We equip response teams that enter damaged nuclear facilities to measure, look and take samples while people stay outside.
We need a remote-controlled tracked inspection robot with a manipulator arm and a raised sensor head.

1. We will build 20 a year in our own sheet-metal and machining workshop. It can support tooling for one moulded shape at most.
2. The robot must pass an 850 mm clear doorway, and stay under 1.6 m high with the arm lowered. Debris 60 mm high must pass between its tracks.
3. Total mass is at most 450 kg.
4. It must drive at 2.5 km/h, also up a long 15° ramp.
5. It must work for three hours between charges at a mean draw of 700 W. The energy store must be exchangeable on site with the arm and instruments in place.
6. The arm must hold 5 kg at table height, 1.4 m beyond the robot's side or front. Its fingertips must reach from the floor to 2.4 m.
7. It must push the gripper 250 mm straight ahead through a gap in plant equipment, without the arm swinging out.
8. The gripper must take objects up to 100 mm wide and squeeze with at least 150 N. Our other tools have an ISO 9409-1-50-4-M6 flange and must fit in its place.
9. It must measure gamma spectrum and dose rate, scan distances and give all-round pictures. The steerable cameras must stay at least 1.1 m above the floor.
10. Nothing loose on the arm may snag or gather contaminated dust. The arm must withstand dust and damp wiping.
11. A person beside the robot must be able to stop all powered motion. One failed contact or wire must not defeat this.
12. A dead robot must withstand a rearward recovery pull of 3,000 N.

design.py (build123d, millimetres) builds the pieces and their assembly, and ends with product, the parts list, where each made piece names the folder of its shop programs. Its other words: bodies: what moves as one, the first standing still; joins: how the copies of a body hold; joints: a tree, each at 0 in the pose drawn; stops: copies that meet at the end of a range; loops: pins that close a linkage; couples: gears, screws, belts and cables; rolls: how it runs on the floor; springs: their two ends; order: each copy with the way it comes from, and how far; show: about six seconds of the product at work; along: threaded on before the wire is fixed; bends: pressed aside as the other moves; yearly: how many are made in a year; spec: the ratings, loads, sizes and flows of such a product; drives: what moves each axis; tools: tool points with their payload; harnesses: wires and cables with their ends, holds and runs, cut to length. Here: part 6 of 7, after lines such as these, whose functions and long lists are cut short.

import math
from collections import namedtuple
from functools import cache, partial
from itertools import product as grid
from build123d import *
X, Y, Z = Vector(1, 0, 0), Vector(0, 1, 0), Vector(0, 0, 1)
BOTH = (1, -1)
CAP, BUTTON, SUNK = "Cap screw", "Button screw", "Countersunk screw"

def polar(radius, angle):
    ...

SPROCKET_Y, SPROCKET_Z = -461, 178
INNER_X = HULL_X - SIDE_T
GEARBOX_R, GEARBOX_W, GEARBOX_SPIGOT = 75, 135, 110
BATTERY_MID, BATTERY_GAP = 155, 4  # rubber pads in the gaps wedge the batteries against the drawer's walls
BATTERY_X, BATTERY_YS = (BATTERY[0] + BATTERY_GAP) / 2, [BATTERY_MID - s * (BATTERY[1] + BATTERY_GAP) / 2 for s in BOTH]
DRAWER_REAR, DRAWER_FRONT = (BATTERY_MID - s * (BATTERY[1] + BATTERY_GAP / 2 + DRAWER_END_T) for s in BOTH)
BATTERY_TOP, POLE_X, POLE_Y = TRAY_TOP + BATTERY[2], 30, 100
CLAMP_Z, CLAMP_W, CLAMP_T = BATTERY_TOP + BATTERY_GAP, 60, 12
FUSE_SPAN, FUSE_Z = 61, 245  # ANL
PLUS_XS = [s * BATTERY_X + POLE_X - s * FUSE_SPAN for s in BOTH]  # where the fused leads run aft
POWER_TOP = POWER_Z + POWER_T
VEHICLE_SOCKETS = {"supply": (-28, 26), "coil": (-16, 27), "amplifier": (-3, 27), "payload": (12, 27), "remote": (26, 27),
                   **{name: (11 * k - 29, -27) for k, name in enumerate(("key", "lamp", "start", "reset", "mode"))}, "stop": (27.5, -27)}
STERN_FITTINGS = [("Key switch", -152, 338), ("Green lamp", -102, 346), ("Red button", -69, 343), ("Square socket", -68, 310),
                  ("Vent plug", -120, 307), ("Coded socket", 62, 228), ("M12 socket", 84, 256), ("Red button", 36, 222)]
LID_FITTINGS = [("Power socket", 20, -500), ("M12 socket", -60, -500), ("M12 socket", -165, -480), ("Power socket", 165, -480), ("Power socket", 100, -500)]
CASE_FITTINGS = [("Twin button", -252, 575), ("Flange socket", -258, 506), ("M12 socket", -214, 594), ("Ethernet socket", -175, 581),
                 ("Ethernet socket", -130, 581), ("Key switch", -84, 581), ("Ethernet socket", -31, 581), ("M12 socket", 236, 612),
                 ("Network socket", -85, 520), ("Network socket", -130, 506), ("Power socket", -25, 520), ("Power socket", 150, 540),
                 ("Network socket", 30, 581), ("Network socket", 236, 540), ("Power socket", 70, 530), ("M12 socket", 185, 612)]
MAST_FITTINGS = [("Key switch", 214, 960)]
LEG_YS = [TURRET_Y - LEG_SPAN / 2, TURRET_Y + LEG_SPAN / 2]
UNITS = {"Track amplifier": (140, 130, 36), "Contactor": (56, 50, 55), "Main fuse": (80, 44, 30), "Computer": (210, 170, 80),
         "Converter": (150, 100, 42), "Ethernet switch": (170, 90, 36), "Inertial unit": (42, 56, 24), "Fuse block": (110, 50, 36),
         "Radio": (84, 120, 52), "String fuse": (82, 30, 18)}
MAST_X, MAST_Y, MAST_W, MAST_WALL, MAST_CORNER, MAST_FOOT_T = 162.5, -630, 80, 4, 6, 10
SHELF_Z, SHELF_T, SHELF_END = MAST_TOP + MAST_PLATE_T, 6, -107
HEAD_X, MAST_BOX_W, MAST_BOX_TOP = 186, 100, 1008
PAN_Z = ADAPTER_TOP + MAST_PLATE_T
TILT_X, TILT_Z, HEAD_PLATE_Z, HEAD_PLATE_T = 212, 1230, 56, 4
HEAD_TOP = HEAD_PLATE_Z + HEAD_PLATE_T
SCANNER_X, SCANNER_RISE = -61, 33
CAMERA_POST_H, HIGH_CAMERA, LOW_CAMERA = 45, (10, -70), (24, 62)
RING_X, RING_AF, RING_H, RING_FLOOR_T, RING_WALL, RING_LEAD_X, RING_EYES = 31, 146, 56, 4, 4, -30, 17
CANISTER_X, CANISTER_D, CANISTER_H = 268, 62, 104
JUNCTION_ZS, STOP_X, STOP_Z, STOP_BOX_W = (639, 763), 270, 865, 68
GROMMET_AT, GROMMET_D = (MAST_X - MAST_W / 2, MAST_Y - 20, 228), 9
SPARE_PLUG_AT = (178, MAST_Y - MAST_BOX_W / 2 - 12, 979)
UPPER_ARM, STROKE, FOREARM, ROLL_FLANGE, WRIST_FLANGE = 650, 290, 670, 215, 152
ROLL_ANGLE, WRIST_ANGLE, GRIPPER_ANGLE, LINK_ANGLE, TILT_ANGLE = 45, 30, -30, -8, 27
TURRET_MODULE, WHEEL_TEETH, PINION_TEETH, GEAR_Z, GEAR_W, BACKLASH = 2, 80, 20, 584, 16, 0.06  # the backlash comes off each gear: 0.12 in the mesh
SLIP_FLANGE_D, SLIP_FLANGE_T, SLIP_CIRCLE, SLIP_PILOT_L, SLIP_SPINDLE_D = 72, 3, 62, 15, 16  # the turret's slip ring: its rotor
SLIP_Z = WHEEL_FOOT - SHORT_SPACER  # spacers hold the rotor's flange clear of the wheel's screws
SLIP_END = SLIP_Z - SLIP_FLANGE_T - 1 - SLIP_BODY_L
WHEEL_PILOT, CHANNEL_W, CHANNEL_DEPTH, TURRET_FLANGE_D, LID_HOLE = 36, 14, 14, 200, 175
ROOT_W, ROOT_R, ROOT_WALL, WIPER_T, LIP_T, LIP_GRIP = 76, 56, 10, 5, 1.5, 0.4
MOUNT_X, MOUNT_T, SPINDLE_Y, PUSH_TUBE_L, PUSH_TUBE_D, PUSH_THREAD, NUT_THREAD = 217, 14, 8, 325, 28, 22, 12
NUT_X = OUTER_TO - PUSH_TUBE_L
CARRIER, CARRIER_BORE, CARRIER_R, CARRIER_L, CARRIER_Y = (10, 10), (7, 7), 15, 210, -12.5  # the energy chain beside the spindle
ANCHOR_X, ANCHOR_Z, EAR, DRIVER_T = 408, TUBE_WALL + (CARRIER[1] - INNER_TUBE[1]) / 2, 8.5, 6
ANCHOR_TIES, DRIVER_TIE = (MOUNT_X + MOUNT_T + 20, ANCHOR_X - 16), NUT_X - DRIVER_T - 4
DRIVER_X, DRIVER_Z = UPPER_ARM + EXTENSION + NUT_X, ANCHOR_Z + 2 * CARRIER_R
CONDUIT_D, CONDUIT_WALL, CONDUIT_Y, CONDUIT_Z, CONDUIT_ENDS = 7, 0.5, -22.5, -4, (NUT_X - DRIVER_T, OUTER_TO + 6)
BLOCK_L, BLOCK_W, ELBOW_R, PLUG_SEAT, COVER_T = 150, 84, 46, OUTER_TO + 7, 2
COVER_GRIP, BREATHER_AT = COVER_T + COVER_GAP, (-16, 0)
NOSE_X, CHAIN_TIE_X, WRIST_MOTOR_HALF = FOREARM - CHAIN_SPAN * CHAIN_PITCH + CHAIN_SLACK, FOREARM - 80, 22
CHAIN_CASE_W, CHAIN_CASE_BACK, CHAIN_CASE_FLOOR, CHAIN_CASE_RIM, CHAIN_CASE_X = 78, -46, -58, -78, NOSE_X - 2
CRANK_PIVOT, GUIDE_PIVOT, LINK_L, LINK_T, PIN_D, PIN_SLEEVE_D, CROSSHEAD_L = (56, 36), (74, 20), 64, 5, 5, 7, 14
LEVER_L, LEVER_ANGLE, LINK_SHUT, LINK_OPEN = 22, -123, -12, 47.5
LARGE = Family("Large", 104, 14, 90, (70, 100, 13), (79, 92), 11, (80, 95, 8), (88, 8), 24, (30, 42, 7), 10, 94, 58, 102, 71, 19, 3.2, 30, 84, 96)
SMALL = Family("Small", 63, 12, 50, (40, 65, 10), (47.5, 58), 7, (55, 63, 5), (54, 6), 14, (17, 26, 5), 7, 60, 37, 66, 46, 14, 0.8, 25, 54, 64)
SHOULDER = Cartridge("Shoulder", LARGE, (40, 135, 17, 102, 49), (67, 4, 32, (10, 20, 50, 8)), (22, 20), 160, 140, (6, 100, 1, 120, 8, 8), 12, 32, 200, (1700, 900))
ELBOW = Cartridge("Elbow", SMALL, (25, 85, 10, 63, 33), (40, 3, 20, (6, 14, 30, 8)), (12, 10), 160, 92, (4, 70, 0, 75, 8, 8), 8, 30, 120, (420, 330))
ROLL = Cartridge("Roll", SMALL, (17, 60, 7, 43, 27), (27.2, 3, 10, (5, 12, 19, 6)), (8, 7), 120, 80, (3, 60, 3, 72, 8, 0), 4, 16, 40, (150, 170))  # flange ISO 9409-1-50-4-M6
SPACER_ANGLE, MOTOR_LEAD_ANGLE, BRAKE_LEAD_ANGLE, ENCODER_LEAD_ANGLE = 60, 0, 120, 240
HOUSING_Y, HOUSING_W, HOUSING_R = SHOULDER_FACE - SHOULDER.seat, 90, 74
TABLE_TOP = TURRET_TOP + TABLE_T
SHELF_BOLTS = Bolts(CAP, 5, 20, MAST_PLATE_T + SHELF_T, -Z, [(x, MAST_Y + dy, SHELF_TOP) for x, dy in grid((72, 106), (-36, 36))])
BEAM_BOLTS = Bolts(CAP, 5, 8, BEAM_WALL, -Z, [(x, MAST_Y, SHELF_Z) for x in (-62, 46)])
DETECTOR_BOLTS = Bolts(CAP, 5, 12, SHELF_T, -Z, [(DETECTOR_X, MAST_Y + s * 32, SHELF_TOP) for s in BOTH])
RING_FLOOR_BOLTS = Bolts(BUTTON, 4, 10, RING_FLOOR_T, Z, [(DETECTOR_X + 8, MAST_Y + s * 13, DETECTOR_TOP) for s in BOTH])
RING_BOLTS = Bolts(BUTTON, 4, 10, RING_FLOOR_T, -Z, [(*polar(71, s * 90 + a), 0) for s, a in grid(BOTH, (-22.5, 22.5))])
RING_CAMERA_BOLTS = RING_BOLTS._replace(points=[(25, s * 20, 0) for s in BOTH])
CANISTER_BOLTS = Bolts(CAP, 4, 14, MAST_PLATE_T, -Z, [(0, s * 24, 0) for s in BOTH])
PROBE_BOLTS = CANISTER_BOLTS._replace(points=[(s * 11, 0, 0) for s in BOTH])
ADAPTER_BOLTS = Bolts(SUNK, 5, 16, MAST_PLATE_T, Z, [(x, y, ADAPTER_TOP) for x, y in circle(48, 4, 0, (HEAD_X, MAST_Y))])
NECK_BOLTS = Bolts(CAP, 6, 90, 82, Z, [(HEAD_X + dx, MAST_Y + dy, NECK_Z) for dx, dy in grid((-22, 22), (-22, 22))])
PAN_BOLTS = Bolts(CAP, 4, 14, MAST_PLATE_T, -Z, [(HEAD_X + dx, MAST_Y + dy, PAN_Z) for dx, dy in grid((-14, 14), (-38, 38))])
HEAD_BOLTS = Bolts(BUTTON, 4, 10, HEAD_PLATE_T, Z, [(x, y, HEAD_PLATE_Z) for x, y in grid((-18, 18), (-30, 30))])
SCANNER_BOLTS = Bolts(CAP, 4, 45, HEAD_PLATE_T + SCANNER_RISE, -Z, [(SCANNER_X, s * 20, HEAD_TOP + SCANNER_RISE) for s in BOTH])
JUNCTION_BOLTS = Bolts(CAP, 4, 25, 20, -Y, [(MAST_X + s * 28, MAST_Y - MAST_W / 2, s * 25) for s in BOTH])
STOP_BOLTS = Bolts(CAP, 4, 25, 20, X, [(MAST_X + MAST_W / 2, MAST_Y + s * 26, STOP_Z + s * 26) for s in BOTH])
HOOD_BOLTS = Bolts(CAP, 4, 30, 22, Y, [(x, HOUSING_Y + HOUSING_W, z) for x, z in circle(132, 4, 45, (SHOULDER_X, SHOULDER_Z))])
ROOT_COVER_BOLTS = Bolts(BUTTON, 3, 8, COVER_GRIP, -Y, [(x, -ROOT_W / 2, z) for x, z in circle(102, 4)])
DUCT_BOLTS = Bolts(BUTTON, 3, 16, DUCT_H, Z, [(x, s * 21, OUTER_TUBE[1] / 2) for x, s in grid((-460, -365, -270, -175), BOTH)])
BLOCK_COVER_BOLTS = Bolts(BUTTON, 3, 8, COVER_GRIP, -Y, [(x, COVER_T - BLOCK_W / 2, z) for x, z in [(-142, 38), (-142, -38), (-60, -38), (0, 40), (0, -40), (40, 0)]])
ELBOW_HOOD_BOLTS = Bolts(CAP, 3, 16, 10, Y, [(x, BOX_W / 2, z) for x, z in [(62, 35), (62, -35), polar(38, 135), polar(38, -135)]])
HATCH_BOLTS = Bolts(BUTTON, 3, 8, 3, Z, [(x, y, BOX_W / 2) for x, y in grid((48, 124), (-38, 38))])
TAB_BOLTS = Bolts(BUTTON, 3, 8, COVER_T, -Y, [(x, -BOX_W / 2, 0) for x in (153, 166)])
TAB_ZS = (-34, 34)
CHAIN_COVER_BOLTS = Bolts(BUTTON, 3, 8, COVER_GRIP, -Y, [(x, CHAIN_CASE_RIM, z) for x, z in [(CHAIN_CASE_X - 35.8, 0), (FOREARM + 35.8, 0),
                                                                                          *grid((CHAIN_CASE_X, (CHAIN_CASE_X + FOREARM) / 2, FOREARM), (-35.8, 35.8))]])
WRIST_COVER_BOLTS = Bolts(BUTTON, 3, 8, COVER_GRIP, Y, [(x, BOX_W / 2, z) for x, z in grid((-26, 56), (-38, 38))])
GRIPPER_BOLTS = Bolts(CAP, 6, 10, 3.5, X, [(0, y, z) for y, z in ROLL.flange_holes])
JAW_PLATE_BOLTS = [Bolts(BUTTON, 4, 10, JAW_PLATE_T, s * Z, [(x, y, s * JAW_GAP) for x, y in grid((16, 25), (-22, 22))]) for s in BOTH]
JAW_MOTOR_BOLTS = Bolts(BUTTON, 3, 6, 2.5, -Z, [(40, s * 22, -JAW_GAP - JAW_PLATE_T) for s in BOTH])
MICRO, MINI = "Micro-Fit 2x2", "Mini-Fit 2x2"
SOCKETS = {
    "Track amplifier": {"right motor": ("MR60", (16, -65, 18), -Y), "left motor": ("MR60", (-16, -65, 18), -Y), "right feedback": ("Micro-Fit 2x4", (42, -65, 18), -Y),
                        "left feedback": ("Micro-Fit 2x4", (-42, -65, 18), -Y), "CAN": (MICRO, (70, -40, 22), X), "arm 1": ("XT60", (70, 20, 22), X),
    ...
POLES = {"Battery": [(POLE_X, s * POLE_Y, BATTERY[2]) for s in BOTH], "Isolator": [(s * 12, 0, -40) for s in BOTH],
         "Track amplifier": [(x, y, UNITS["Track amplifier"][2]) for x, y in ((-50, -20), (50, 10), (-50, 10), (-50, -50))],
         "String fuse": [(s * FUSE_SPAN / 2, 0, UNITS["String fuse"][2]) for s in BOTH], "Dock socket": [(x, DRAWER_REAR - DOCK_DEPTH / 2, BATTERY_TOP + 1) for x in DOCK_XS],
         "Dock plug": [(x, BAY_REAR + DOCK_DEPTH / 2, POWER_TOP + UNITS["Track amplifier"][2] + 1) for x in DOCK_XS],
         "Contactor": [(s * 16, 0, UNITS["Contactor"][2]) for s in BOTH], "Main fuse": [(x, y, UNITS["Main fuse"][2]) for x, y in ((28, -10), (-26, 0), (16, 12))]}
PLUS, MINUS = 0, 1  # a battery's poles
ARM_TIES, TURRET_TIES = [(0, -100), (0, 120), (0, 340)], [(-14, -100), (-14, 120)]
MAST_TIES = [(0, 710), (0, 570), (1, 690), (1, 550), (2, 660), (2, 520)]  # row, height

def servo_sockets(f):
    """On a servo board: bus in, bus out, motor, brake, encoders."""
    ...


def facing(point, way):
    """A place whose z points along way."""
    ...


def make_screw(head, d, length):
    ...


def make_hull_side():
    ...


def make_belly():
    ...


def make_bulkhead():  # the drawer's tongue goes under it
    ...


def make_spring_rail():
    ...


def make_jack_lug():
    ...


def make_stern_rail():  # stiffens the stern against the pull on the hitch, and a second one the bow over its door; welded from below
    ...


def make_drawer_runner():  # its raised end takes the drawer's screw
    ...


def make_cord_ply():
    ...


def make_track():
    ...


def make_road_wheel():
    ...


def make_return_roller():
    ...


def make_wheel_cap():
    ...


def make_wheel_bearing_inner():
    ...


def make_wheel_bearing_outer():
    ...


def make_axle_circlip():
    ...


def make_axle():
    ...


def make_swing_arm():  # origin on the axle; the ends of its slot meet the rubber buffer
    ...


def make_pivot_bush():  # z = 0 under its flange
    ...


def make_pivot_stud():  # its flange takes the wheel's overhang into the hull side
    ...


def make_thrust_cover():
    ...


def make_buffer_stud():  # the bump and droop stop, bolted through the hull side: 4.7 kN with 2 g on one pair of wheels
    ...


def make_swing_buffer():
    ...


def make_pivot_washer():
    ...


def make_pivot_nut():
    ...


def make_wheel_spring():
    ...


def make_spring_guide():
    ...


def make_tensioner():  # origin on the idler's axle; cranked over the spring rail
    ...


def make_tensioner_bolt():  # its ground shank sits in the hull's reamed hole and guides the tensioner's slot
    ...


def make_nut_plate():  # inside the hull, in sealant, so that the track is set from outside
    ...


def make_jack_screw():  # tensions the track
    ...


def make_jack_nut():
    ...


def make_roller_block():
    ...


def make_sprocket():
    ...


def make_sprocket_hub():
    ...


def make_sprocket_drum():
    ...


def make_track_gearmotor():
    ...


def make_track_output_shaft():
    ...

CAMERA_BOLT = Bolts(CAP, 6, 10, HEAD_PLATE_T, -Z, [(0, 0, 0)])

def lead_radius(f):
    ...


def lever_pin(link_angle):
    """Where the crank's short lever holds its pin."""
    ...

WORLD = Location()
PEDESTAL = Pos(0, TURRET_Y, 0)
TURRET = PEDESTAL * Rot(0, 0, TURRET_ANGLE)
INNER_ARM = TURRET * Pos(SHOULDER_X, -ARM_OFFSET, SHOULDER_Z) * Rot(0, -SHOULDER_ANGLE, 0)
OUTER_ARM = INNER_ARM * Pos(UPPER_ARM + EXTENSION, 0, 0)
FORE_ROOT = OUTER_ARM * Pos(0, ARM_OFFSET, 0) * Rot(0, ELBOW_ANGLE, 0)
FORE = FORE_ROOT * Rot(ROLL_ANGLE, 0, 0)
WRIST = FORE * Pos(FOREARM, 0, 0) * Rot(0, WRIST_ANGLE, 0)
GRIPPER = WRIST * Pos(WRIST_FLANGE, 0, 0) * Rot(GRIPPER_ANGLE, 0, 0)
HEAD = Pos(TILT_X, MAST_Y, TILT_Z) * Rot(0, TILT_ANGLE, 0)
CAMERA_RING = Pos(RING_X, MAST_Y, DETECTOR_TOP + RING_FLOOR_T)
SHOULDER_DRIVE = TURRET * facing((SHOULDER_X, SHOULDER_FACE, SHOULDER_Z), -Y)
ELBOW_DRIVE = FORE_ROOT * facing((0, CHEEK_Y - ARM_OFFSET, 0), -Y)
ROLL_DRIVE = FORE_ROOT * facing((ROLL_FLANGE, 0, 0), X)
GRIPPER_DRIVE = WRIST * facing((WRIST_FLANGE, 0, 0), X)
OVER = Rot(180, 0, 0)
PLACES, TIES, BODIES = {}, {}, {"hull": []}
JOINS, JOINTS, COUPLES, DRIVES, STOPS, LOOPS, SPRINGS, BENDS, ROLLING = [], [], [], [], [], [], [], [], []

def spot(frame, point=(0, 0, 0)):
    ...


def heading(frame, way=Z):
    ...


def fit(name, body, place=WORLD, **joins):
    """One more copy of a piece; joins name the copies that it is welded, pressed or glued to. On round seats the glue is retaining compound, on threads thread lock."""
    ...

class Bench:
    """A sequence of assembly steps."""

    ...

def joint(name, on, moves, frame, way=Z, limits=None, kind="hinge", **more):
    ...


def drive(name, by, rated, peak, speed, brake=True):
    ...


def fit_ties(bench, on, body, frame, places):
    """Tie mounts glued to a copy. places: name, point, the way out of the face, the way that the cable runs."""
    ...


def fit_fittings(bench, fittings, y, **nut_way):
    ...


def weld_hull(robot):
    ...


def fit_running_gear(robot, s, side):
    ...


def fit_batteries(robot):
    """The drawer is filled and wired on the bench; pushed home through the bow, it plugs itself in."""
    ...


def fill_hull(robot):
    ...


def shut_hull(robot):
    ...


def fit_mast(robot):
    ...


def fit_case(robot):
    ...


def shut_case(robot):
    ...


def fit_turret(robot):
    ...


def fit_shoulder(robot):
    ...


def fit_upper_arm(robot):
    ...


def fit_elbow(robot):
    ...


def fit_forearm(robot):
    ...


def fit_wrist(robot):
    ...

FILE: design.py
def fit_gripper(robot):
    robot.put(fit("Flange dowel", "gripper", GRIPPER * facing((-6, SMALL.flange_circle / 2, 0), X), press="Roll output hub-2"), X, 20, GRIPPER)
    robot.put(fit("Gripper base", "gripper", GRIPPER), X, 30, GRIPPER)
    robot.screw("gripper", GRIPPER, GRIPPER_BOLTS)
    axis, slide = GRIPPER * facing((0, 0, 0), X), lever_pin(LINK_ANGLE).X
    bench = Bench("jaws")
    motor, screw = bench.put([fit("Grip gearmotor", "gripper", GRIPPER), fit("Grip spindle", "grip spindle", axis)])
    bench.put(fit("Gripper bottom plate", "gripper", GRIPPER), X, 80, GRIPPER)
    bench.screw("gripper", GRIPPER, JAW_MOTOR_BOLTS)
    crosshead = bench.put(fit("Crosshead", "crosshead", GRIPPER * Pos(slide, 0, 0)), X, 60, GRIPPER)
    nut = bench.put(fit("Grip nut", "crosshead", axis * Pos(0, 0, slide + CROSSHEAD_L / 2 - 6), glue=crosshead), X, 60, GRIPPER)
    shut, wide = (round(lever_pin(angle).X - slide, 2) for angle in (LINK_SHUT, LINK_OPEN))
    joint("grip", "gripper", "crosshead", axis * Pos(0, 0, slide), Z, [shut, wide], "slide")
    joint("grip spindle", "gripper", "grip spindle", axis)
    for side, frame in (("left", GRIPPER), ("right", GRIPPER * OVER)):
        crank, guide = (frame * Pos(*pivot) * Rot(0, 0, LINK_ANGLE) for pivot in (CRANK_PIVOT, GUIDE_PIVOT))
        tip, up = Pos(LINK_L, 0, 0), 1 if side == "left" else -1
        finger = guide * tip * Rot(0, 0, -LINK_ANGLE)
        lower, upper = ([fit(f"{kind.capitalize()} link", f"{side} {kind}", place * Pos(0, 0, s * up * 1.5 * LINK_T)) for kind, place in (("crank", crank), ("guide", guide))] for s in (-1, 1))
        bench.put(lower, Y, 60, frame)
        bone = bench.put(fit("Finger", f"{side} finger", finger), Z, 40, GRIPPER)
        bench.put(fit("Jaw pad", f"{side} finger", finger, glue=bone), Z, 40, GRIPPER)
        lever = frame * Pos(lever_pin(LINK_ANGLE))
        pinned = (("crank", crank, (crank * tip, lever)), ("guide", guide, (guide * tip,)))
        bench.put([fit("Pin sleeve", f"{side} {kind}", place) for kind, pivot, pins in pinned for place in (pivot, *pins)], Z, 40, GRIPPER)
        bench.put(upper, Z, 40, GRIPPER)
        for k, (kind, pivot, pins) in enumerate(pinned):
            body, plates = f"{side} {kind}", [lower[k], upper[k]]
            bench.put([fit("Pivot pin", body, pivot * Pos(0, 0, -14), press=plates), *[fit("Link pin", body, pin * Pos(0, 0, -10), press=plates) for pin in pins]], Z, 40, GRIPPER)
            joint(body, "gripper", body, pivot)
        joint(f"{side} finger", f"{side} crank", f"{side} finger", crank * tip)
        LOOPS.extend([{"between": [f"{side} guide", f"{side} finger"], "at": spot(finger), "axis": heading(frame)},
                      {"between": ["crosshead", f"{side} crank"], "type": "slot", "at": spot(lever), "axis": heading(frame), "along": heading(frame, Y)}])
    robot.take(bench, X, 40, GRIPPER)
    robot.put(fit("Gripper top plate", "gripper", GRIPPER), Z, 30, GRIPPER)
    robot.screw("gripper", GRIPPER, *JAW_PLATE_BOLTS)
    STOPS.append({"joint": "grip", "at": shut, "between": ["Jaw pad-1", "Jaw pad-2"]})
    COUPLES.append({"follows": "grip spindle", "drive": "grip", "ratio": -360 / 1.5, "between": [screw, nut], "unit": True})
    drive("grip", (motor, screw), 1600, 2000, 3.5, brake=False)


def shut_arm(robot):
    """The covers go on last, over the wiring, all but the cable duct and the forearm tabs on a gasket."""
    for name, gasket, body, frame, bolts in (
            ("Shoulder hood", "Shoulder gasket", "turret", TURRET, HOOD_BOLTS), ("Root cover", "Root gasket", "inner arm", INNER_ARM, ROOT_COVER_BOLTS),
            ("Cable duct", None, "outer arm", OUTER_ARM, DUCT_BOLTS), ("Elbow cover", "Elbow gasket", "outer arm", OUTER_ARM, BLOCK_COVER_BOLTS),
            ("Elbow hood", "Hood gasket", "forearm root", FORE_ROOT, ELBOW_HOOD_BOLTS), ("Forearm hatch", "Forearm gasket", "forearm root", FORE_ROOT, HATCH_BOLTS),
            ("Chain cover", "Chain gasket", "forearm", FORE, CHAIN_COVER_BOLTS), ("Wrist cover", "Wrist gasket", "wrist", WRIST, WRIST_COVER_BOLTS),
            *[("Forearm tab", None, "forearm root", FORE_ROOT * Pos(0, 0, z), TAB_BOLTS) for z in TAB_ZS]):
        if gasket:
            robot.put(fit(gasket, body, frame), bolts.way, 40, frame)
        cover = fit(name, body, frame)
        if name == "Root cover":
            bench, vent = Bench("root cover"), frame * facing((BREATHER_AT[0], -ROOT_W / 2 - COVER_GRIP, BREATHER_AT[1]), -Y)
            bench.put(cover)
            bench.put(fit("Vent plug", body, vent), Z, 30, vent)
            bench.put(fit("Vent nut", body, vent * Pos(0, 0, -COVER_T) * OVER), -Z, 30, vent)
            robot.take(bench, bolts.way, 40, frame)
        else:
            robot.put(cover, bolts.way, 40, frame)
        robot.screw(body, frame, bolts)


def with_inserts(name, frame, bolts):
    """A printed housing on the bench, with its heat-set inserts."""
    bench = Bench(name.lower())
    housing = bench.put(fit(name, "hull", frame))
    bench.put([fit("Insert", "hull", frame * facing(p, -Z), press=housing) for p in bolts.points], -Z, 20)  # pressed in hot
    return bench


def fit_sensors(robot):
    shelf = Bench("shelf")
    shelf.put(fit("Shelf", "hull"))
    for name, way, bolts in (("Shelf beam", -Z, BEAM_BOLTS), ("Gamma detector", Z, DETECTOR_BOLTS)):
        shelf.put(fit(name, "hull"), way)
        shelf.screw("hull", WORLD, bolts)
    shelf.put(fit("Ring floor", "hull", CAMERA_RING), Z)
    shelf.screw("hull", WORLD, RING_FLOOR_BOLTS)
    shelf.put(fit("Ring camera", "hull", CAMERA_RING), Z)
    shelf.screw("hull", CAMERA_RING, RING_CAMERA_BOLTS)
    hood = with_inserts("Ring housing", CAMERA_RING, RING_BOLTS)
    hood.put([fit("Ring window", "hull", CAMERA_RING * Rot(0, 0, 45 * k) * facing((RING_AF / 2 - RING_WALL, 0, RING_H / 2), X), glue="Ring housing-1") for k in range(8)], -Z)
    hood.put(fit("Ring cap", "hull", CAMERA_RING * Pos(11, 0, RING_H), glue="Ring housing-1"), Z, 20)
    hood.put(fit("Grommet", "hull", CAMERA_RING * Pos(RING_LEAD_X, 0, RING_H), snap="Ring housing-1"), Z, 20)
    shelf.take(hood, Z, 70)
    shelf.screw("hull", CAMERA_RING, RING_BOLTS, locked=False)
    robot.take(shelf, -X, 100)
    robot.put(fit("Sensor hub", "hull"), -Y, 120)
    robot.screw("hull", WORLD, SHELF_BOLTS)
    stand = Pos(CANISTER_X, MAST_Y, SHELF_Z)
    robot.put(fit("Dose probe", "hull", stand), Z)
    robot.screw("hull", stand, PROBE_BOLTS)
    robot.take(with_inserts("Canister", stand, CANISTER_BOLTS), Z, 110)
    robot.screw("hull", stand, CANISTER_BOLTS, locked=False)
    robot.put([fit("Stop box", "hull"), fit("Stop button", "hull", facing((STOP_X, MAST_Y, STOP_Z), X))], X, 110)
    robot.screw("hull", WORLD, STOP_BOLTS)
    for z in JUNCTION_ZS:
        robot.put(fit("Access point", "hull", Pos(0, 0, z)), -Y)
        robot.screw("hull", Pos(0, 0, z), JUNCTION_BOLTS)
    fit_ties(robot, "Mast column-1", "hull", WORLD, [((row, z), (MAST_X + MAST_W / 2, MAST_Y - 28 + 12 * row, z), X, -Z) for row, z in MAST_TIES])
    fit_ties(robot, "Stop box-1", "hull", WORLD, [(("stop box", row), (222 + 13 * row, MAST_Y - STOP_BOX_W / 2, STOP_Z), -Y, -Z) for row in range(3)])
    robot.put(fit("Grommet", "hull", facing(GROMMET_AT, -X), snap="Mast column-1"), -X, 20)
    fit_ties(robot, "Mast column-1", "hull", WORLD, [("stop cable", (MAST_X + 18, MAST_Y - MAST_W / 2, 330), -Y, -(X + Z).normalized())])
    robot.put(fit("Spare socket", "hull", Pos(*SPARE_PLUG_AT), glue="Mast box-1"), -Y, 20)
    fit_fittings(robot, MAST_FITTINGS, MAST_Y - MAST_BOX_W / 2, path=[[0, 43, 0], [HEAD_X - MAST_FITTINGS[0][1], 0, 0], [0, 0, 100]])


def fit_head(robot):
    robot.put(fit("Mast neck", "hull"), Z)
    for name, bolts in (("Head adapter", NECK_BOLTS), ("Pan plate", ADAPTER_BOLTS)):
        robot.put(fit(name, "hull"), Z)
        robot.screw("hull", WORLD, bolts)
    base, body, bracket = robot.put([fit("Pan base", "hull"), fit("Pan body", "pan"), fit("Tilt bracket", "head", HEAD)], Z)
    robot.screw("hull", WORLD, PAN_BOLTS)
    fit_ties(robot, "Pan plate-1", "hull", WORLD, [("pan plate", (122, MAST_Y - 20, PAN_Z), Z, -Y)])
    bench = Bench("sensor head")
    bench.put(fit("Head plate", "head", HEAD))
    bench.put(fit("Scanner riser", "head", HEAD), Z, 40, HEAD)
    bench.put([fit("Laser scanner", "head", HEAD), fit("Scanner top", "head", HEAD * Pos(SCANNER_X, 0, HEAD_TOP + SCANNER_RISE))], Z, 40, HEAD)
    bench.screw("head", HEAD, SCANNER_BOLTS)
    bench.put(fit("Camera post", "head", HEAD * Pos(*HIGH_CAMERA, HEAD_TOP)), Z, 40, HEAD)
    for name, place, rise in (("Network camera", HIGH_CAMERA, CAMERA_POST_H), ("Head camera", LOW_CAMERA, 0)):
        foot = HEAD * Pos(*place, HEAD_TOP + rise)
        bench.put(fit(name, "head", foot), Z, 40, HEAD)
        bench.screw("head", foot, CAMERA_BOLT._replace(length=CAMERA_BOLT.length + rise, grip=CAMERA_BOLT.grip + rise))
    fit_ties(bench, "Head plate-1", "head", HEAD, [(f"head, {name}", (-108, y, HEAD_TOP), Z, -X) for name, (_, y) in (("high", HIGH_CAMERA), ("low", LOW_CAMERA))])
    robot.take(bench, Z, 40, HEAD)
    robot.screw("head", HEAD, HEAD_BOLTS)
    joint("head pan", "hull", "pan", Pos(HEAD_X, MAST_Y, PAN_Z + 30), Z, [-60, 150])  # as far as the hanging cables follow
    joint("head tilt", "pan", "head", HEAD * Pos(0, 30, 0), Y, [-15 - TILT_ANGLE, 45 - TILT_ANGLE])
    drive("head pan", (base, body), 12, 20, 60)
    drive("head tilt", (body, bracket), 12, 20, 60)


ROBOT = Bench()
weld_hull(ROBOT)
fit_running_gear(ROBOT, 1, "right")
fit_running_gear(ROBOT, -1, "left")
for stage in (fit_mast, fill_hull, fit_batteries, shut_hull, fit_case, fit_turret, fit_shoulder, fit_upper_arm, fit_elbow,
              fit_forearm, fit_wrist, fit_gripper, shut_arm, shut_case, fit_sensors, fit_head):
    stage(ROBOT)


# ================================================================ wiring
# Rails
#   24 V battery, 80 A   two strings of two batteries, each over its own fuse, the drawer's connector and its isolator to the distributor's main fuse
#   24 V drives, 80 A    from the contactor to the track amplifier, and from there to every other drive
#   24 V arm 1, 15 A     from the amplifier to the fuse block: 12 A for shoulder and telescope (266 W; the telescope behind 5 A on the shoulder's board), 3 A for the head
#   24 V arm 2, 15 A     likewise: 7.5 A for the turret, 12 A for the elbow and beyond (281 W); 7 A onward from each small servo board, 1.5 A to slip ring and camera
#   24 V payload, 15 A   from the distributor to the converter, which gives 12 V to computers and switch; the case's key enables it
#   24 V control, 3 A    from the distributor to the vehicle board, over the key switch
# Both arm rails, each behind its 12 A, cross the turret on the 15 A ways of its slip ring, and CAN and video on the gold ways; no wire is twisted there.
# The side stop is looped in at the mast's stop box, in series with that button. They have two channels: one feeds the contactor's coil, the other holds the amplifier's safe-off input low. Either cuts every drive; the vehicle board watches both.
# Motors, brakes, encoders and sensors
#   tracks: amplifier, by the harnesses "motor" and "feedback" (brake and encoder)
#   turret, telescope, wrist pitch, grip, head: the unit's own drive, on 24 V and CAN; the ring encoders of turret and wrist go to their drives
#   shoulder, elbow, forearm roll, gripper roll: the joint's servo board, on the arm bus, by the harnesses "motor", "brake" and "encoder"
#   the drives' CAN bus (250 kbit/s, right computer) is terminated on the vehicle board and in the grip's drive; the head has a bus of its own from the left computer,
#   terminated there and in the head. Outside the arm's metal links CAN and video run in twisted pairs, with the screens on the plugs' shells
#   gripper camera: a pair of its own in the arm bus, to the right computer's capture card
#   scanner, high camera, detector, radio and access points: switch, with PoE
#   ring camera, low camera, dose probe: sensor hub; inertial unit: left computer; both stop buttons, stern and mast keys, buttons, lamp: vehicle board
HARNESSES = []
STANDS_OUT = {"ring M6": 11, "RJ45": 22, "USB-A": 24, "M12 4": 40, "M12 8": 40, "M12 power": 46, "M8 4": 30, "XT60": 14, "MR60": 14, MINI: 11, MICRO: 8,
              "Micro-Fit 2x3": 8, "Micro-Fit 2x4": 8, "Mini-Fit 2x4": 11, "JST PH 4": 2.4, "lead": 0, "solder": 0}
COLOURS = ("brown", "white", "blue", "black", "grey", "pink", "violet", "orange")
CAN, VIDEO, CLOCK, POWER, FUSED = "CANH CANL", "VIDEO /VIDEO", "CLOCK DATA", "+24V GND", "ONWARD>+24V GND"
Station = namedtuple("Station", "words point way")  # an end or a hold: where the free cable begins there, and its way


def place_of(copy):
    name, number = copy.rsplit("-", 1)
    return PLACES[name][int(number) - 1]


def end(copy, by, point, out, **more):
    """An end on a bought unit, in that piece's own coordinates."""
    frame = place_of(copy)
    out = out.normalized()
    words = {"on": copy, "by": by, "at": spot(frame, point), "out": heading(frame, out), "row": heading(frame, more.pop("row", Y if abs(out.X) > 0.9 else X)), **more}
    if by not in ("lead", "solder", "ring M6"):
        words["keyed"] = "numbered sleeves"
    return Station(words, Vector(words["at"]) + Vector(words["out"]) * STANDS_OUT[by], Vector(words["out"]))


def socket(copy, name, **more):
    return end(copy, *SOCKETS[copy.rsplit("-", 1)[0]][name], **more)


def pole(copy, k, out, lift=0):
    name = copy.rsplit("-", 1)[0]
    stud = -Z if name == "Isolator" else Z
    return end(copy, "ring M6", Vector(POLES[name][k]) + stud * (3 + lift), Vector(heading(place_of(copy).inverse(), out)), row=stud)


def header(copy, number, place, height, **more):
    frame = place_of(copy)
    return Station({"board": copy, "ref": f"J{number}", **more}, Vector(spot(frame, (*place, height))), Vector(heading(frame)))


def vehicle(name):
    height = {"supply": 18, "key": 17, "lamp": 10}.get(name, 11)
    return header("Vehicle board-1", [*VEHICLE_SOCKETS].index(name) + 1, VEHICLE_SOCKETS[name], height, keyed="numbered sleeves")


def fitted(fittings, k):
    """The copy that stands at that entry of a panel's list."""
    name, u, v = fittings[k]
    return next(f"{name}-{n}" for n, p in enumerate(PLACES[name], 1) if math.dist((p.position.X, p.position.Y if fittings is LID_FITTINGS else p.position.Z), (u, v)) < 1)


def back(fittings, k):
    if fittings[k][0] == "Ethernet socket":
        return socket(fitted(fittings, k), "back")
    return end(fitted(fittings, k), "lead", (0, 0, -22), -Z)


def front(fittings, k, by, **more):
    return end(fitted(fittings, k), by, (0, 0, 12), Z, **more)


def hold(frame, point, along, **how):
    return Station({**how, "at": spot(frame, point), "along": heading(frame, along)}, Vector(spot(frame, point)), Vector(heading(frame, along)))


def tie(name, d, **more):
    return hold(place_of(TIES[name]), (0, 0, 3.7 + d / 2), Y, tie=TIES[name], **more)


def led(frame, *points):
    return [spot(frame, p) for p in points]


def wires(*rows):
    return {"wires": [[net, f"a.{k}", f"b.{k}", size, amps] for k, (net, size, amps) in enumerate(rows, 1)]}


def pair(nets, start, finish, gauge=26, amps=0.1):
    """Two silicone wires; start and finish are each an end and its two pins."""
    colours = {CAN: ("yellow", "green"), VIDEO: ("white", "blue"), CLOCK: ("grey", "pink")}.get(nets, ("red", "black"))
    return [[net, f"{start[0]}.{a}", f"{finish[0]}.{b}", f"AWG{gauge} silicone {colour}", amps] for net, a, b, colour in zip(nets.split(), start[1:], finish[1:], colours)]


def cable(kind, d, nets="", amps=0.3):
    cores = [[net, str(k + 1), str(k + 1), COLOURS[k], amps] for k, net in enumerate(nets.split())]
    return {"cables": [{"kind": kind, "d": d, "from": "a", "to": "b", **({"cores": cores} if cores else {"amps": amps})}]}


def curve_length(points, first, last):
    ways = [first, *[((b - a).normalized() + (c - b).normalized()).normalized() for a, b, c in zip(points, points[1:], points[2:])], last]
    return sum(Edge.make_bezier(a, a + u * abs(b - a) / 3, b - v * abs(b - a) / 3, b).length for a, b, u, v in zip(points, points[1:], ways, ways[1:]))


def harness(name, after, load, first, *way, slack=0, **more):
    """One run from end to end, by points and holds. A number is a free length; without one, the length is that of the smooth curve, plus slack."""
    holds, via, start, points, length = {}, ["a"], first, [], None
    for item in way:
        if isinstance(item, Station):
            last = item is way[-1]
            smooth = curve_length([start.point, *map(Vector, points), item.point], start.way, -item.way if last else item.way)
            key = "b" if last else f"hold {len(holds) + 1}"
            via += [length or math.ceil(smooth + slack - 0.1), *points, key]
            holds.update({} if last else {key: item.words})
            start, points, length = item, [], None
        elif isinstance(item, int):
            length = item
        else:
            points.append(list(item))
    HARNESSES.append({"name": name, **({"after": after} if after else {}), "ends": {"a": first.words, "b": way[-1].words}, "holds": holds, "runs": [{"via": via, **more}], **load})


def branch(start, length, points, name, station):
    """A further end of the last harness."""
    HARNESSES[-1]["ends"][name] = station.words
    HARNESSES[-1]["runs"].append({"via": [start, length, *points, name], "cover": "twisted"})


def stretch(start, finish, **words):
    """Between these holds the last harness has a chain or a cover of its own."""
    trunk = HARNESSES[-1]["runs"][0]
    via = trunk["via"]
    a, b = via.index(start), via.index(finish)
    HARNESSES[-1]["runs"][:1] = [{**trunk, "via": via[:a + 1]}, {**trunk, "via": via[a:b + 1], **words}, {**trunk, "via": via[b:]}]


CASE_WIRED = "Back nut-4"  # the side stop's, which follows the socket panel
PATCH = partial(cable, d=5.5)
SIGNAL = partial(cable, "4x0.25 grey cable", 4.4)
PAIRS = partial(cable, "2x2x0.25 grey screened twisted pair cable", 4.7)

SUPPLY = partial(cable, "2x2.5 black cable", 8.3, amps=12)


def wire_hull():
    def heavy(name, net, amps, *way, after="@power plate"):
        harness(name, after, wires((net, f"16 mm2 silicone {'black' if net == 'GND' else 'red'}", amps)), *way)

    amplifier, fuse = "Track amplifier-1", "Main fuse-1"
    for k, (s, side) in enumerate(zip(BOTH, ("right", "left"))):
        rear, fore, isolator, motor = f"Battery-{2 * k + 1}", f"Battery-{2 * k + 2}", f"Isolator-{2 - k}", f"Track gearmotor-{k + 1}"
        holder, x, in_drawer = f"String fuse-{k + 1}", PLUS_XS[k], partial(heavy, after=TIES[PLUS_XS[-1], BATTERY_YS[-1]])
        in_drawer(f"{side} battery link", f"+12V {side}", 37, pole(rear, PLUS, s * X), (s * (BATTERY_X + 43) + POLE_X, BATTERY_MID, BATTERY_TOP + 6), pole(fore, MINUS, s * X))
        in_drawer(f"{side} fuse lead", f"STRING {side}", 37, pole(fore, PLUS, Y), (x + s * FUSE_SPAN, DRAWER_FRONT + 14, BATTERY_TOP - 4), pole(holder, k, Z))
        in_drawer(f"{side} drawer plus", f"+24V {side}", 37, pole(holder, 1 - k, Z), (x, DRAWER_FRONT + 4, CLAMP_Z + 6), *[tie((x, y), 7.6) for y in BATTERY_YS[::-1]],
                  pole("Dock socket-1", 2 * k, Y))
        out, back_out = (Vector(-4, -3, 0), Vector(4, 3, 0)) if s > 0 else (-X, -X)
        in_drawer(f"{side} drawer minus", "GND", 37, pole(rear, MINUS, out), *[(-94, DRAWER_REAR + 12, BATTERY_TOP + 6)] * k, pole("Dock socket-1", 2 * k + 1, back_out))
        over = [(22, -270, 325), (20, -380, 332), (-55, -505, 322)] if s > 0 else [(-45, -245, 328), (-160, -350, 343), (-148, -505, 322)]
        heavy(f"{side} battery plus", f"+24V {side}", 37, pole("Dock plug-1", 2 * k, -Y), *over, pole(isolator, k, Z))
        heavy(f"{side} battery minus", "GND", 37, pole("Dock plug-1", 2 * k + 1, -Y), pole(amplifier, 1 + k, Y))
        heavy(f"{side} isolator", "BATTERY", 37, pole(isolator, 1 - k, Z), (17 * s - 100, -515, 302), pole(fuse, 0, Vector(0.5 * s, -1, 0), lift=2 * k))
        phases = [(f"{side} {phase}", "AWG12 silicone black", 30) for phase in "UVW"]
        inner = INNER_X - GEARBOX_W
        harness(f"{side} track motor", "@power plate", wires(*phases), end(motor, "lead", (inner, -410, SPROCKET_Z), -X), (s * 18, -395, 235), socket(amplifier, f"{side} motor"))
        harness(f"{side} track feedback", "@power plate", cable("8x0.14 screened cable", 5.6, "BRAKE+ BRAKE- +5V GND A /A B /B"),
                end(motor, "lead", (inner, -455, SPROCKET_Z), -X), (s * 32, -425, 235), socket(amplifier, f"{side} feedback"))
    heavy("main fuse", "+24V", 74, pole(fuse, 1, Y), pole("Contactor-1", 1, -Y))
    heavy("contactor", "DRIVES", 66, pole("Contactor-1", 0, X), pole(amplifier, 0, -X))
    for name, load, *way in (
            ("distributor minus", wires(("GND", "6 mm2 flex black", 10)), pole(fuse, 2, Y + X), pole(amplifier, 3, -X - Y)),
            ("charging", wires(("CHARGE", "2.5 mm2 silicone red", 12), ("GND", "2.5 mm2 silicone black", 12)), back(STERN_FITTINGS, 3), (-42, -485, 292), socket(fuse, "charge")),
            ("control supply", wires(("+24V", "AWG20 red", 0.4), ("GND", "AWG20 black", 0.4)), socket(fuse, "control"), (70, -350, 315), vehicle("supply")),
            ("contactor coil", wires(("STOP", "AWG22 red", 0.3), ("COIL", "AWG22 blue", 0.3)), socket("Contactor-1", "coil"), (-90, -335, 325), (85, -335, 322), vehicle("coil")),
            ("amplifier CAN", PAIRS("CANH CANL GND SAFE"), socket(amplifier, "CAN"), (125, -318, 312), vehicle("amplifier"))):
        harness(name, "@power plate", load, *way)
    for n, (name, k, nets) in enumerate((("key", 0, "FUSED KEY"), ("lamp", 1, "VIN LAMP"), ("start", 2, "START GND"), ("reset", 7, "RESET GND"), ("mode", 5, "MODE GND"), ("stop", 6, "VIN STOP SAFE GND"))):
        plug, (_, x, z) = vehicle(name), STERN_FITTINGS[k]
        between = (x + 50, -532, 338) if z > POWER_TOP else (x - 10, -520, 280)
        gauge = 24 if name == "lamp" else 22
        harness(f"stern {name}", "@power plate", wires(*[(net, f"AWG{gauge} {colour}", 0.4) for net, colour in zip(nets.split(), COLOURS[n:] + COLOURS)]),
                back(STERN_FITTINGS, k), between, (plug.point.X - 8, -425, 308), plug, cover="twisted")
    for name, load, *way in (
            ("lid arm supply 1", SUPPLY("ARM1 GND"), socket(amplifier, "arm 1"), (125, -275, 325), (45, -440, 325), back(LID_FITTINGS, 0)),
            ("lid arm supply 2", SUPPLY("ARM2 GND"), socket(amplifier, "arm 2"), (165, -260, 320), (140, -430, 318), back(LID_FITTINGS, 4)),
            ("lid payload supply", SUPPLY("PAYLOAD GND"), socket(fuse, "payload"), (110, -460, 300), back(LID_FITTINGS, 3)),
            ("lid CAN", PAIRS("CANH CANL GND"), vehicle("payload"), (120, -375, 335), (-30, -475, 318), back(LID_FITTINGS, 1)),
            ("lid remote", SIGNAL("ON OFF GND"), vehicle("remote"), (130, -370, 345), (-130, -460, 322), back(LID_FITTINGS, 2))):
        harness(name, "@power plate", load, *way, slack=40)


def wire_case():
    switch, block, converter, gearmotor = "Ethernet switch-1", "Fuse block-1", "Converter-1", "Turret gearmotor-1"
    twelve = cable("2x0.75 black cable", 5.4, "+12V GND", 4)
    for name, load, *way in (
            ("case arm supply 1", SUPPLY("ARM1 GND"), back(CASE_FITTINGS, 10), socket(block, "in 1")),
            ("case arm supply 2", SUPPLY("ARM2 GND"), back(CASE_FITTINGS, 14), socket(block, "in 2")),
            ("case payload supply", SUPPLY("PAYLOAD GND"), back(CASE_FITTINGS, 11), socket(converter, "in")),
            ("case CAN", PAIRS("CANH CANL GND"), back(CASE_FITTINGS, 2), (-110, -335, 610), socket(block, "hull")),
            ("twin button", SIGNAL("ON OFF GND"), back(CASE_FITTINGS, 0), (-255, -338, 540), back(CASE_FITTINGS, 1)),
            ("side stop", SIGNAL("VIN FEED RETURN GND"), back(CASE_FITTINGS, 15), (155, -250, 618), (0, -110, 615), (-150, -40, 600), end("Side stop-1", "lead", (0, 0, -22), -Z)),
            ("case key", cable("2x0.25 black cable", 4, "ENABLE GND"), back(CASE_FITTINGS, 5), (20, -290, 570), socket(converter, "enable")),
            ("case head bus", cable("2x2x0.5 grey cable, each twisted pair screened", 6.2, f"HEAD GND {CAN}", 1.3), back(CASE_FITTINGS, 7), (200, -322, 598), socket(block, "head")),
            ("right computer supply", twelve, socket(converter, "out 1"), socket("Computer-1", "supply")),
            ("left computer supply", twelve, socket(converter, "out 2"), (45, 5, 520), socket("Computer-2", "supply")),
            ("switch supply", twelve, socket(converter, "out 3"), (30, -20, 510), socket(switch, "supply")),
            ("right computer net", PATCH("Cat6 grey"), socket(switch, "port 8"), (35, -30, 545), socket("Computer-1", "net")),
            ("left computer net", PATCH("Cat6 grey"), socket(switch, "port 9"), socket("Computer-2", "net")),
            ("computer CAN", PAIRS("CANH CANL GND"), socket(block, "CAN"), socket("Computer-1", "CAN")),
            ("head CAN", PAIRS("CANH CANL GND"), socket(block, "head CAN"), (20, -125, 545), (-110, -70, 570), (-215, -10, 535), socket("Computer-2", "CAN")),
            ("computer video", cable("2x0.14 screened cable", 4, VIDEO, 0.1), socket(block, "video"), socket("Computer-1", "video")),
            ("inertial unit", cable("USB cable", 4), end("Inertial unit-1", "lead", (0, UNITS["Inertial unit"][1] / 2, 14), Y), socket("Computer-2", "USB"))):
        harness(name, CASE_WIRED, load, *way, slack=2)
    for port, k in enumerate((3, 9, 4, 8, 6, 12, 13), 1):
        harness(f"switch port {port}", CASE_WIRED, PATCH("Cat6 grey"), back(CASE_FITTINGS, k), socket(switch, f"port {port}"), slack=10)
    harness("turret bus", "@turret bearing", bus(18, 5), socket(block, "turret"), *[tie(place, 4.6) for place in TURRET_TIES], (-14, LEG_YS[0], 512), socket(gearmotor, "bus"), cover="twisted")
    harness("turret encoder", "@turret bearing", SIGNAL("+5V GND CLOCK DATA"), end("Turret encoder head-1", "lead", (-48, 10, GEAR_Z - 18), Y),
            *led(PEDESTAL, (-47, 44, 560), (-30, 60, 548), (-14, 42, 537), (-33, 25, 531)), socket(gearmotor, "encoder"))


def bus(gauge, amps):
    return {"wires": pair(POWER, ("a", 1, 2), ("b", 1, 2), gauge, amps) + pair(CAN, ("a", 3, 4), ("b", 3, 4))}


def wire_cartridge(name, j, frame, board, count, family_count):
    """Motor, brake and encoder leads, each through its notch in the board; gives the bus plugs."""
    f = j.family
    heights = (24, 18, 17, 10, 9) if f is LARGE else (18, 18, 18, 10, 9)
    plugs = [header(board, k, place, height, fitted_in_place=True) for k, (place, height) in enumerate(zip(servo_sockets(f), heights), 1)]

    def at(angle, radius, z):
        return (*polar(radius, angle), z)

    phases = [(phase, f"AWG{18 if f is LARGE else 22} silicone {colour}", round(j.watts / 28, 1)) for phase, colour in zip("UVW", COLOURS)]
    signals = [(net, f"AWG28 silicone {colour}", 0.1) for net, colour in zip("+3V3 GND SCK MISO CS1 CS2".split(), COLOURS)]
    leads = (("motor", phases, f"{j.name} stator-{count}", MOTOR_LEAD_ANGLE, lead_radius(f), j.stator - j.stator_l),
             ("brake", [("+24V", "AWG26 silicone red", 0.3), ("BRAKE", "AWG26 silicone blue", 0.3)], f"{f.name} brake-{family_count}", BRAKE_LEAD_ANGLE, f.brake_d / 2, -8),
             ("encoder", signals, f"{f.name} encoder head-{family_count}", ENCODER_LEAD_ANGLE, f.brake_d / 2 - 2, -3))
    for (what, rows, copy, angle, radius, z), plug in zip(leads, plugs[2:]):
        start = end(copy, "lead", at(angle, radius, z), Vector(at(angle, what != "motor", -1)), row=Vector(at(angle + 90, 1, 0)))
        notch = Vector(spot(frame, at(angle, f.board_d / 2 - 4.5, j.board - 4)))
        crest = (notch + plug.point) / 2 + plug.way * (10 + (plug.point - notch).dot(plug.way) / 2)
        harness(f"{name} {what}", board, wires(*rows), start, *led(frame, at(angle, radius, j.brake - 4)) * (what == "motor"), tuple(notch), tuple(crest), plug)
    marks = ("black housing: bus in", "white housing: bus out")
    return [plug._replace(words={**plug.words, "amps": 12.5, "keyed": mark}) for plug, mark in zip(plugs, marks)]  # Mini-Fit Plus and Micro-Fit+ contacts


def wire_arm():
    shoulder, elbow = wire_cartridge("shoulder", SHOULDER, SHOULDER_DRIVE, "Large servo board-1", 1, 1), wire_cartridge("elbow", ELBOW, ELBOW_DRIVE, "Small servo board-1", 1, 1)
    roll, hand = wire_cartridge("forearm roll", ROLL, ROLL_DRIVE, "Small servo board-2", 1, 2), wire_cartridge("gripper roll", ROLL, GRIPPER_DRIVE, "Wrist servo board-1", 2, 3)

    def arch(plug):
        """From a board's plug over to the hole on the axis."""
        frame = place_of(plug.words["board"])
        x, y, z = spot(frame.inverse(), tuple(plug.point))
        return led(frame, (x / 2, y / 2, z + 9), (0, 0, z - 6), (0, 0, -12))

    def trunk(name, after, pairs, *way, **more):
        harness(f"bus to {name}", after, {"wires": [wire for row in pairs for wire in pair(*row)]}, *way, cover="twisted", **more)

    def tied(frame, point, along, to):
        return hold(frame, point, along, tie=to, after=to)

    arm_bus = [(POWER, ("a", 1, 5), ("b", 1, 5), 18, 9.7), (CAN, ("a", 2, 6), ("b", 2, 6)), (VIDEO, ("a", 3, 7), ("b", 3, 7)), ("OUTER GND", ("a", 8, 4), ("b", 8, 4), 18, 8.5)]
    trunk("turret slip ring", "@turret bearing", arm_bus,
          socket("Fuse block-1", "arm", amps=12.5), *[tie(place, 6.2) for place in ARM_TIES[:2]], (0, LEG_YS[0], 508), tie(ARM_TIES[2], 6.2),
          end("Turret slip ring stator-1", "lead", (0, 0, SLIP_END), -Z))
    trunk("shoulder", "@turret bearing", arm_bus,
          end("Turret slip ring rotor-1", "lead", (0, 0, SLIP_Z + SLIP_PILOT_L), Z), spot(TURRET, (0, 0, 690)), hold(TURRET, (0, HOUSING_Y, TABLE_TOP - CHANNEL_DEPTH / 2), Y, by="Channel seal-1", after="@turret table"),
          *led(TURRET, (0, 100, 712), (0, 119, 735), (0, 140, 760), (2, 156, 800)),
          shoulder[0]._replace(words={**shoulder[0].words, "after": "@shoulder drive"}))
    moving_end = tied(OUTER_ARM, (DRIVER_TIE, CARRIER_Y, DRIVER_Z), X, "Cable driver-1")
    trunk("elbow", "@elbow",
          [("OUTER>+24V GND", ("a", 1, 5), ("b", 1, 5), 18, 8.5), (FUSED, ("a", 4, 8), ("motor", 1, 2), 22, 3.1), (CAN, ("a", 2, 6), ("motor", 3, 4)),
           (CAN, ("motor", 5, 6), ("b", 2, 6)), (VIDEO, ("a", 3, 7), ("b", 3, 7))],
          shoulder[1], *arch(shoulder[1]), *led(INNER_ARM, (0, 20, 0), (28, -12, 0), (60, -12, 0)),
          hold(INNER_ARM, (MOUNT_X - 80, SPINDLE_Y - 19, 0), X, tie="Telescope gearmotor-1", after="Chain anchor-1"), spot(INNER_ARM, (MOUNT_X - 10, CARRIER_Y, ANCHOR_Z)),
          *[tied(INNER_ARM, (x, CARRIER_Y, ANCHOR_Z), X, "Chain anchor-1") for x in ANCHOR_TIES],
          CARRIER_L + ANCHOR_X - ANCHOR_TIES[1] + NUT_X - DRIVER_TIE, moving_end._replace(way=-moving_end.way),
          *led(OUTER_ARM, (DRIVER_TIE - 16, (CARRIER_Y + CONDUIT_Y) / 2, (DRIVER_Z + CONDUIT_Z) / 2), *[(x, CONDUIT_Y, CONDUIT_Z) for x in (DRIVER_TIE - 5, *CONDUIT_ENDS)]),
          tie("elbow", 4.8), *led(OUTER_ARM, (-12, -33, 0), (0, -18, 0)), *arch(elbow[0])[::-1], elbow[0])
    stretch("hold 3", "hold 4", chain=True)
    branch("hold 1", 84, led(INNER_ARM, (MOUNT_X - 115, -11, -7), (MOUNT_X - 134, 1, -5)), "motor", socket("Telescope gearmotor-1", "bus", after="Chain anchor-1"))
    trunk("forearm roll", "@forearm roll drive", [(FUSED, ("a", 1, 4), ("b", 1, 5), 20, 5), (CAN, ("a", 2, 5), ("b", 2, 6)), (VIDEO, ("a", 3, 6), ("b", 3, 7))],
          elbow[1], *led(FORE_ROOT, (14, 50, 12), (45, 36, 0), (52, 0, 8)), roll[0])
    trunk("wrist", "@gripper roll drive",
          [(FUSED, ("a", 1, 4), ("motor", 1, 2), 22, 3.5), (POWER, ("motor", 5, 6), ("b", 1, 5), 22, 2.3), (CAN, ("a", 2, 5), ("motor", 3, 4)), (CAN, ("motor", 7, 8), ("b", 2, 6)),
           (VIDEO, ("a", 3, 6), ("b", 3, 7)), ("+5V GND", ("motor", 9, 10), ("encoder", 1, 2), 28), (CLOCK, ("motor", 11, 12), ("encoder", 3, 4), 28)],
          roll[1], *arch(roll[1]), *led(FORE, (ROLL_FLANGE + 30, 0, 0), (NOSE_X - 185, -21, 6)), 350, hold(FORE, (NOSE_X - 140, -19, 0), X, tie="Wrist gearmotor-1", after="Wrist gearmotor-1"),
          *led(FORE, *[(NOSE_X + x, y, z) for x, y, z in ((-80, -24, 0), (-35, -26, 5), (-12, -27, 17), (0, -27, 19), (14, -26, 13), (24, -29, 2), (27.5, -42, 0), (37, -55, 0))]),
          tie("chain", 4.5, after="Wrist chain-1"), *led(FORE, (FOREARM - 38, -74, 0), (FOREARM - 12, -75, 0), (FOREARM + 1, -60, 0)), *led(WRIST, (0, -34, 0), (-12, -12, -13), (-33, -8, -16)),
          tie("wrist", 4.5, after=TIES["wrist"]), spot(WRIST, (-32, -11, 15)), hand[0])
    stretch("hold 2", "hold 3", cover="braid")
    branch("hold 1", 86, led(FORE, (NOSE_X - 170, -18, -8), (NOSE_X - 189, -8, -6)), "motor", end("Wrist gearmotor-1", "lead", (NOSE_X - 170, 4, 0), -X, row=Z))
    branch("hold 2", 45, [], "encoder", end("Wrist encoder head-1", "solder", (FOREARM - 36, CHAIN_CASE_FLOOR - 2.2, -5), -X, row=Z, after="Wrist encoder head-1"))
    trunk("slip ring", "@gripper roll drive",
          [(FUSED, ("a", 1, 4), ("b", 1, 2), 26, 0.8), (CAN, ("a", 2, 5), ("b", 3, 4)), (FUSED, ("a", 1, 4), ("camera", 1, 2), 26, 0.15), (VIDEO, ("a", 3, 6), ("camera", 3, 4))],
          hand[1], spot(WRIST, (-12, 0, 12)), end("Slip ring stator-1", "lead", (0, 0, 18), Z))
    branch("a", 125, led(WRIST, (-20, 6, 14), (-14, 6, -18)), "camera", socket("Gripper camera-1", "in", row=Y))
    harness("bus to grip", "@jaws", bus(26, 0.8), end("Slip ring rotor-1", "lead", (0, 0, -15), -Z), spot(GRIPPER, (8, 0, 1)), socket("Grip gearmotor-1", "in", row=Y, fitted_in_place=True))


def wire_outside():
    """The cables that hang round mast and case."""
    foot = HEAD_TOP + SCANNER_RISE

    def on_mast(k, d):
        return [tie(("stop box", k), d), *[tie((row, z), d) for row, z in MAST_TIES if row == k]]

    net = partial(front, CASE_FITTINGS, by="M12 8")
    for name, load, *way in (
            ("scanner", PATCH("Cat6 black robot cable"), end("Laser scanner-1", "lead", (SCANNER_X - 30, -15, foot + 12), -X), (125, -675, 1370), (100, -725, 1300), (130, -740, 1170), (195, -720, 1065),
             (220, -700, 950), *on_mast(0, 5.5), (200, -680, 470), (150, -692, 420), (85, -620, 445), (35, -505, 560), net(12)),
            ("head", cable("2x2x0.5 green robot cable, each twisted pair screened", 6.5, f"HEAD GND {CAN}", 1.3), end("Pan body-1", "lead", (TILT_X - 58, MAST_Y - 42, TILT_Z - 15), -X), (108, -692, 1205), (108, -728, 1150),
             (175, -732, 1080), (240, -712, 985), (247, -698, 918), *on_mast(2, 6.5), (225, -640, 375), (262, -560, 480), (245, -490, 600), front(CASE_FITTINGS, 7, "M12 4")),
            ("high camera", PATCH("Cat6 white robot cable"), end("Network camera-1", "lead", (-20, 0, 22), -X), tie("head, high", 5.5), (88, -705, 1325), (92, -712, 1225), (150, -715, 1110),
             (225, -712, 985), *on_mast(1, 5.5), (208, -672, 460), (160, -695, 360), (75, -670, 320), (-5, -640, 360), (-60, -570, 450), net(8)),
            ("low camera", cable("2x2x0.14 black screened twisted pair robot cable", 4.4, "+12V GND VIDEO /VIDEO"), end("Head camera-1", "lead", (-20, 0, 22), -X), tie("head, low", 4.4), (95, -555, 1320), (90, -535, 1220),
             (116, -560, 1140), tie("pan plate", 4.4), (112, -700, 1100), socket("Sensor hub-1", "camera")),
            ("ring camera", cable("2x2x0.14 black screened twisted pair cable", 4.4, "+12V GND VIDEO /VIDEO"), end("Ring camera-1", "lead", (RING_LEAD_X, 0, RING_H - RING_WALL - 4), Z), (30, -640, 1180), (85, -690, 1140),
             socket("Sensor hub-1", "ring", fitted_in_place=True)),
            ("spare probe", SIGNAL("+12V GND PULSE"), end("Spare socket-1", "lead", (0, 0, 0), -Z), (182, -705, 925), (155, -740, 905), socket("Sensor hub-1", "spare")),
            ("dose probe", cable("4x0.25 black cable", 4.4, "+12V GND PULSE"), end("Dose probe-1", "lead", (0, 0, 0), -Z), (268, -590, 905), (190, -515, 915), socket("Sensor hub-1", "probe", fitted_in_place=True)),
            ("gamma detector", PATCH("Cat6 black"), socket("Gamma detector-1", "net"), (-2, -730, 915), (0, -620, 770), (-10, -510, 630), front(CASE_FITTINGS, 6, "RJ45")),
            ("lower access point", PATCH("Cat6 yellow"), front(CASE_FITTINGS, 3, "RJ45"), (-215, -530, 500), (-165, -590, 420), (-70, -640, 415), (35, -685, 520), socket("Access point-1", "net")),
            ("upper access point", PATCH("Cat6 yellow"), front(CASE_FITTINGS, 4, "RJ45"), (-80, -490, 540), (-110, -510, 490), (-150, -525, 530), (-100, -550, 575), (15, -640, 675),
             socket("Access point-2", "net")),
            ("radio", PATCH("Cat6 black"), socket("Radio-1", "net"), (-95, -370, 672), (-105, -480, 630), (-125, -500, 545), net(9)),
            ("remote", SIGNAL("ON OFF GND"), front(CASE_FITTINGS, 1, "M12 4"), (-290, -520, 440), (-225, -570, 385), (-150, -555, 420), (-158, -505, 462), front(LID_FITTINGS, 2, "M12 4")),
            ("CAN", PAIRS("CANH CANL GND"), front(CASE_FITTINGS, 2, "M12 4"), (-275, -530, 490), (-185, -590, 392), (-85, -575, 420), (-62, -525, 462), front(LID_FITTINGS, 1, "M12 4")),
            ("arm supply 1", SUPPLY("ARM1 GND"), front(CASE_FITTINGS, 10, "M12 power"), (-5, -503, 497), front(LID_FITTINGS, 0, "M12 power")),
            ("arm supply 2", SUPPLY("ARM2 GND"), front(CASE_FITTINGS, 14, "M12 power"), (86, -500, 503), front(LID_FITTINGS, 4, "M12 power")),
            ("payload supply", SUPPLY("PAYLOAD GND"), front(CASE_FITTINGS, 11, "M12 power"), (165, -500, 505), front(LID_FITTINGS, 3, "M12 power")),
            ("stop button", cable("4x0.75 black cable", 7, "VIN STOP SAFE GND"), end("Stop box-1", "lead", (255, MAST_Y, STOP_Z - 34), -Z), (320, -630, 635), (312, -650, 470), (240, -685, 388),
             tie("stop cable", 7), (115, -690, 270), front(STERN_FITTINGS, 6, "M12 4")),
            ("side stop", cable("4x0.75 black cable", 7, "VIN FEED RETURN GND"), end("Stop box-1", "lead", (236, MAST_Y + 18, STOP_Z - 34), -Z), (215, -572, 690), front(CASE_FITTINGS, 15, "M12 4")),
            ("mast key", cable("2x0.25 black cable", 4, "MODE GND"), back(MAST_FITTINGS, 0), (178, -628, 925), (165, -635, 600), (160, -650, 260), GROMMET_AT, (85, -650, 228),
             front(STERN_FITTINGS, 5, "M12 4", fitted_in_place=True))):
        harness(f"{name} cable", None, load, *way)
    harness("sensor hub cable", None, PATCH("Cat6 black"), socket("Sensor hub-1", "net"), (80, -750, 880), (65, -650, 720), (25, -610, 590), (50, -590, 505), (110, -560, 485), (210, -530, 525),
            net(13), cover="conduit 20")


wire_hull()
wire_case()
wire_arm()
wire_outside()

if __name__ == "__main__":
    assembly = Compound(children=[
        *[place * make_belly() for place in PLACES["Belly"]],  # Belly
        *[place * make_drawer_runner() for place in PLACES["Drawer runner"]],  # Drawer runner
        *[place * make_bulkhead() for place in PLACES["Bulkhead"]],  # Bulkhead
        *[place * make_stern_rail() for place in PLACES["Stern rail"]],  # Stern rail
        *[place * make_hull_side() for place in PLACES["Hull side"]],  # Hull side
        *[place * make_spring_rail() for place in PLACES["Spring rail"]],  # Spring rail
        *[place * make_jack_lug() for place in PLACES["Jack lug"]],  # Jack lug
        *[place * make_track_gearmotor() for place in PLACES["Track gearmotor"]],  # Track gearmotor
        *[place * make_track_output_shaft() for place in PLACES["Track output shaft"]],  # Track output shaft
        *[place * make_screw(CAP, 10, 30) for place in PLACES["Cap screw M10x30, thread lock"]],  # Cap screw M10x30, thread lock
        *[place * make_pivot_stud() for place in PLACES["Pivot stud"]],  # Pivot stud
        *[place * make_pivot_washer() for place in PLACES["Pivot washer"]],  # Pivot washer
        *[place * make_pivot_nut() for place in PLACES["Pivot nut"]],  # Pivot nut
        *[place * make_buffer_stud() for place in PLACES["Buffer stud"]],  # Buffer stud
        *[place * make_spring_guide() for place in PLACES["Spring guide"]],  # Spring guide
        *[place * make_wheel_spring() for place in PLACES["Wheel spring"]],  # Wheel spring
        *[place * make_swing_arm() for place in PLACES["Swing arm"]],  # Swing arm
        *[place * make_pivot_bush() for place in PLACES["Pivot bush"]],  # Pivot bush
        *[place * make_axle() for place in PLACES["Axle"]],  # Axle
        *[place * make_screw(CAP, 10, 10) for place in PLACES["Cap screw M10x10, thread lock"]],  # Cap screw M10x10, thread lock
        *[place * make_thrust_cover() for place in PLACES["Thrust cover"]],  # Thrust cover
        *[place * make_screw(SUNK, 6, 16) for place in PLACES["Countersunk screw M6x16, thread lock"]],  # Countersunk screw M6x16, thread lock
        *[place * make_swing_buffer() for place in PLACES["Swing buffer"]],  # Swing buffer
        *[place * make_axle_circlip() for place in PLACES["Axle circlip"]],  # Axle circlip
        *[place * make_road_wheel() for place in PLACES["Road wheel"]],  # Road wheel
        *[place * make_wheel_bearing_inner() for place in PLACES["Wheel bearing inner"]],  # Wheel bearing inner
        *[place * make_wheel_bearing_outer() for place in PLACES["Wheel bearing outer"]],  # Wheel bearing outer
        *[place * make_wheel_cap() for place in PLACES["Wheel cap"]],  # Wheel cap
        *[place * make_tensioner() for place in PLACES["Tensioner"]],  # Tensioner
        *[place * make_nut_plate() for place in PLACES["Nut plate"]],  # Nut plate
        *[place * make_tensioner_bolt() for place in PLACES["Tensioner bolt"]],  # Tensioner bolt
        *[place * make_jack_screw() for place in PLACES["Jack screw"]],  # Jack screw
        *[place * make_jack_nut() for place in PLACES["Jack nut"]],  # Jack nut
        *[place * make_roller_block() for place in PLACES["Roller block"]],  # Roller block
        *[place * make_return_roller() for place in PLACES["Return roller"]],  # Return roller
        *[place * make_sprocket_hub() for place in PLACES["Sprocket hub"]],  # Sprocket hub
        *[place * make_sprocket() for place in PLACES["Sprocket"]],  # Sprocket
        *[place * make_sprocket_drum() for place in PLACES["Sprocket drum"]],  # Sprocket drum
        *[place * make_screw(CAP, 8, 25) for place in PLACES["Cap screw M8x25, thread lock"]],  # Cap screw M8x25, thread lock
        *[place * make_cord_ply() for place in PLACES["Cord ply"]],  # Cord ply
        *[place * make_track() for place in PLACES["Track"]],  # Track
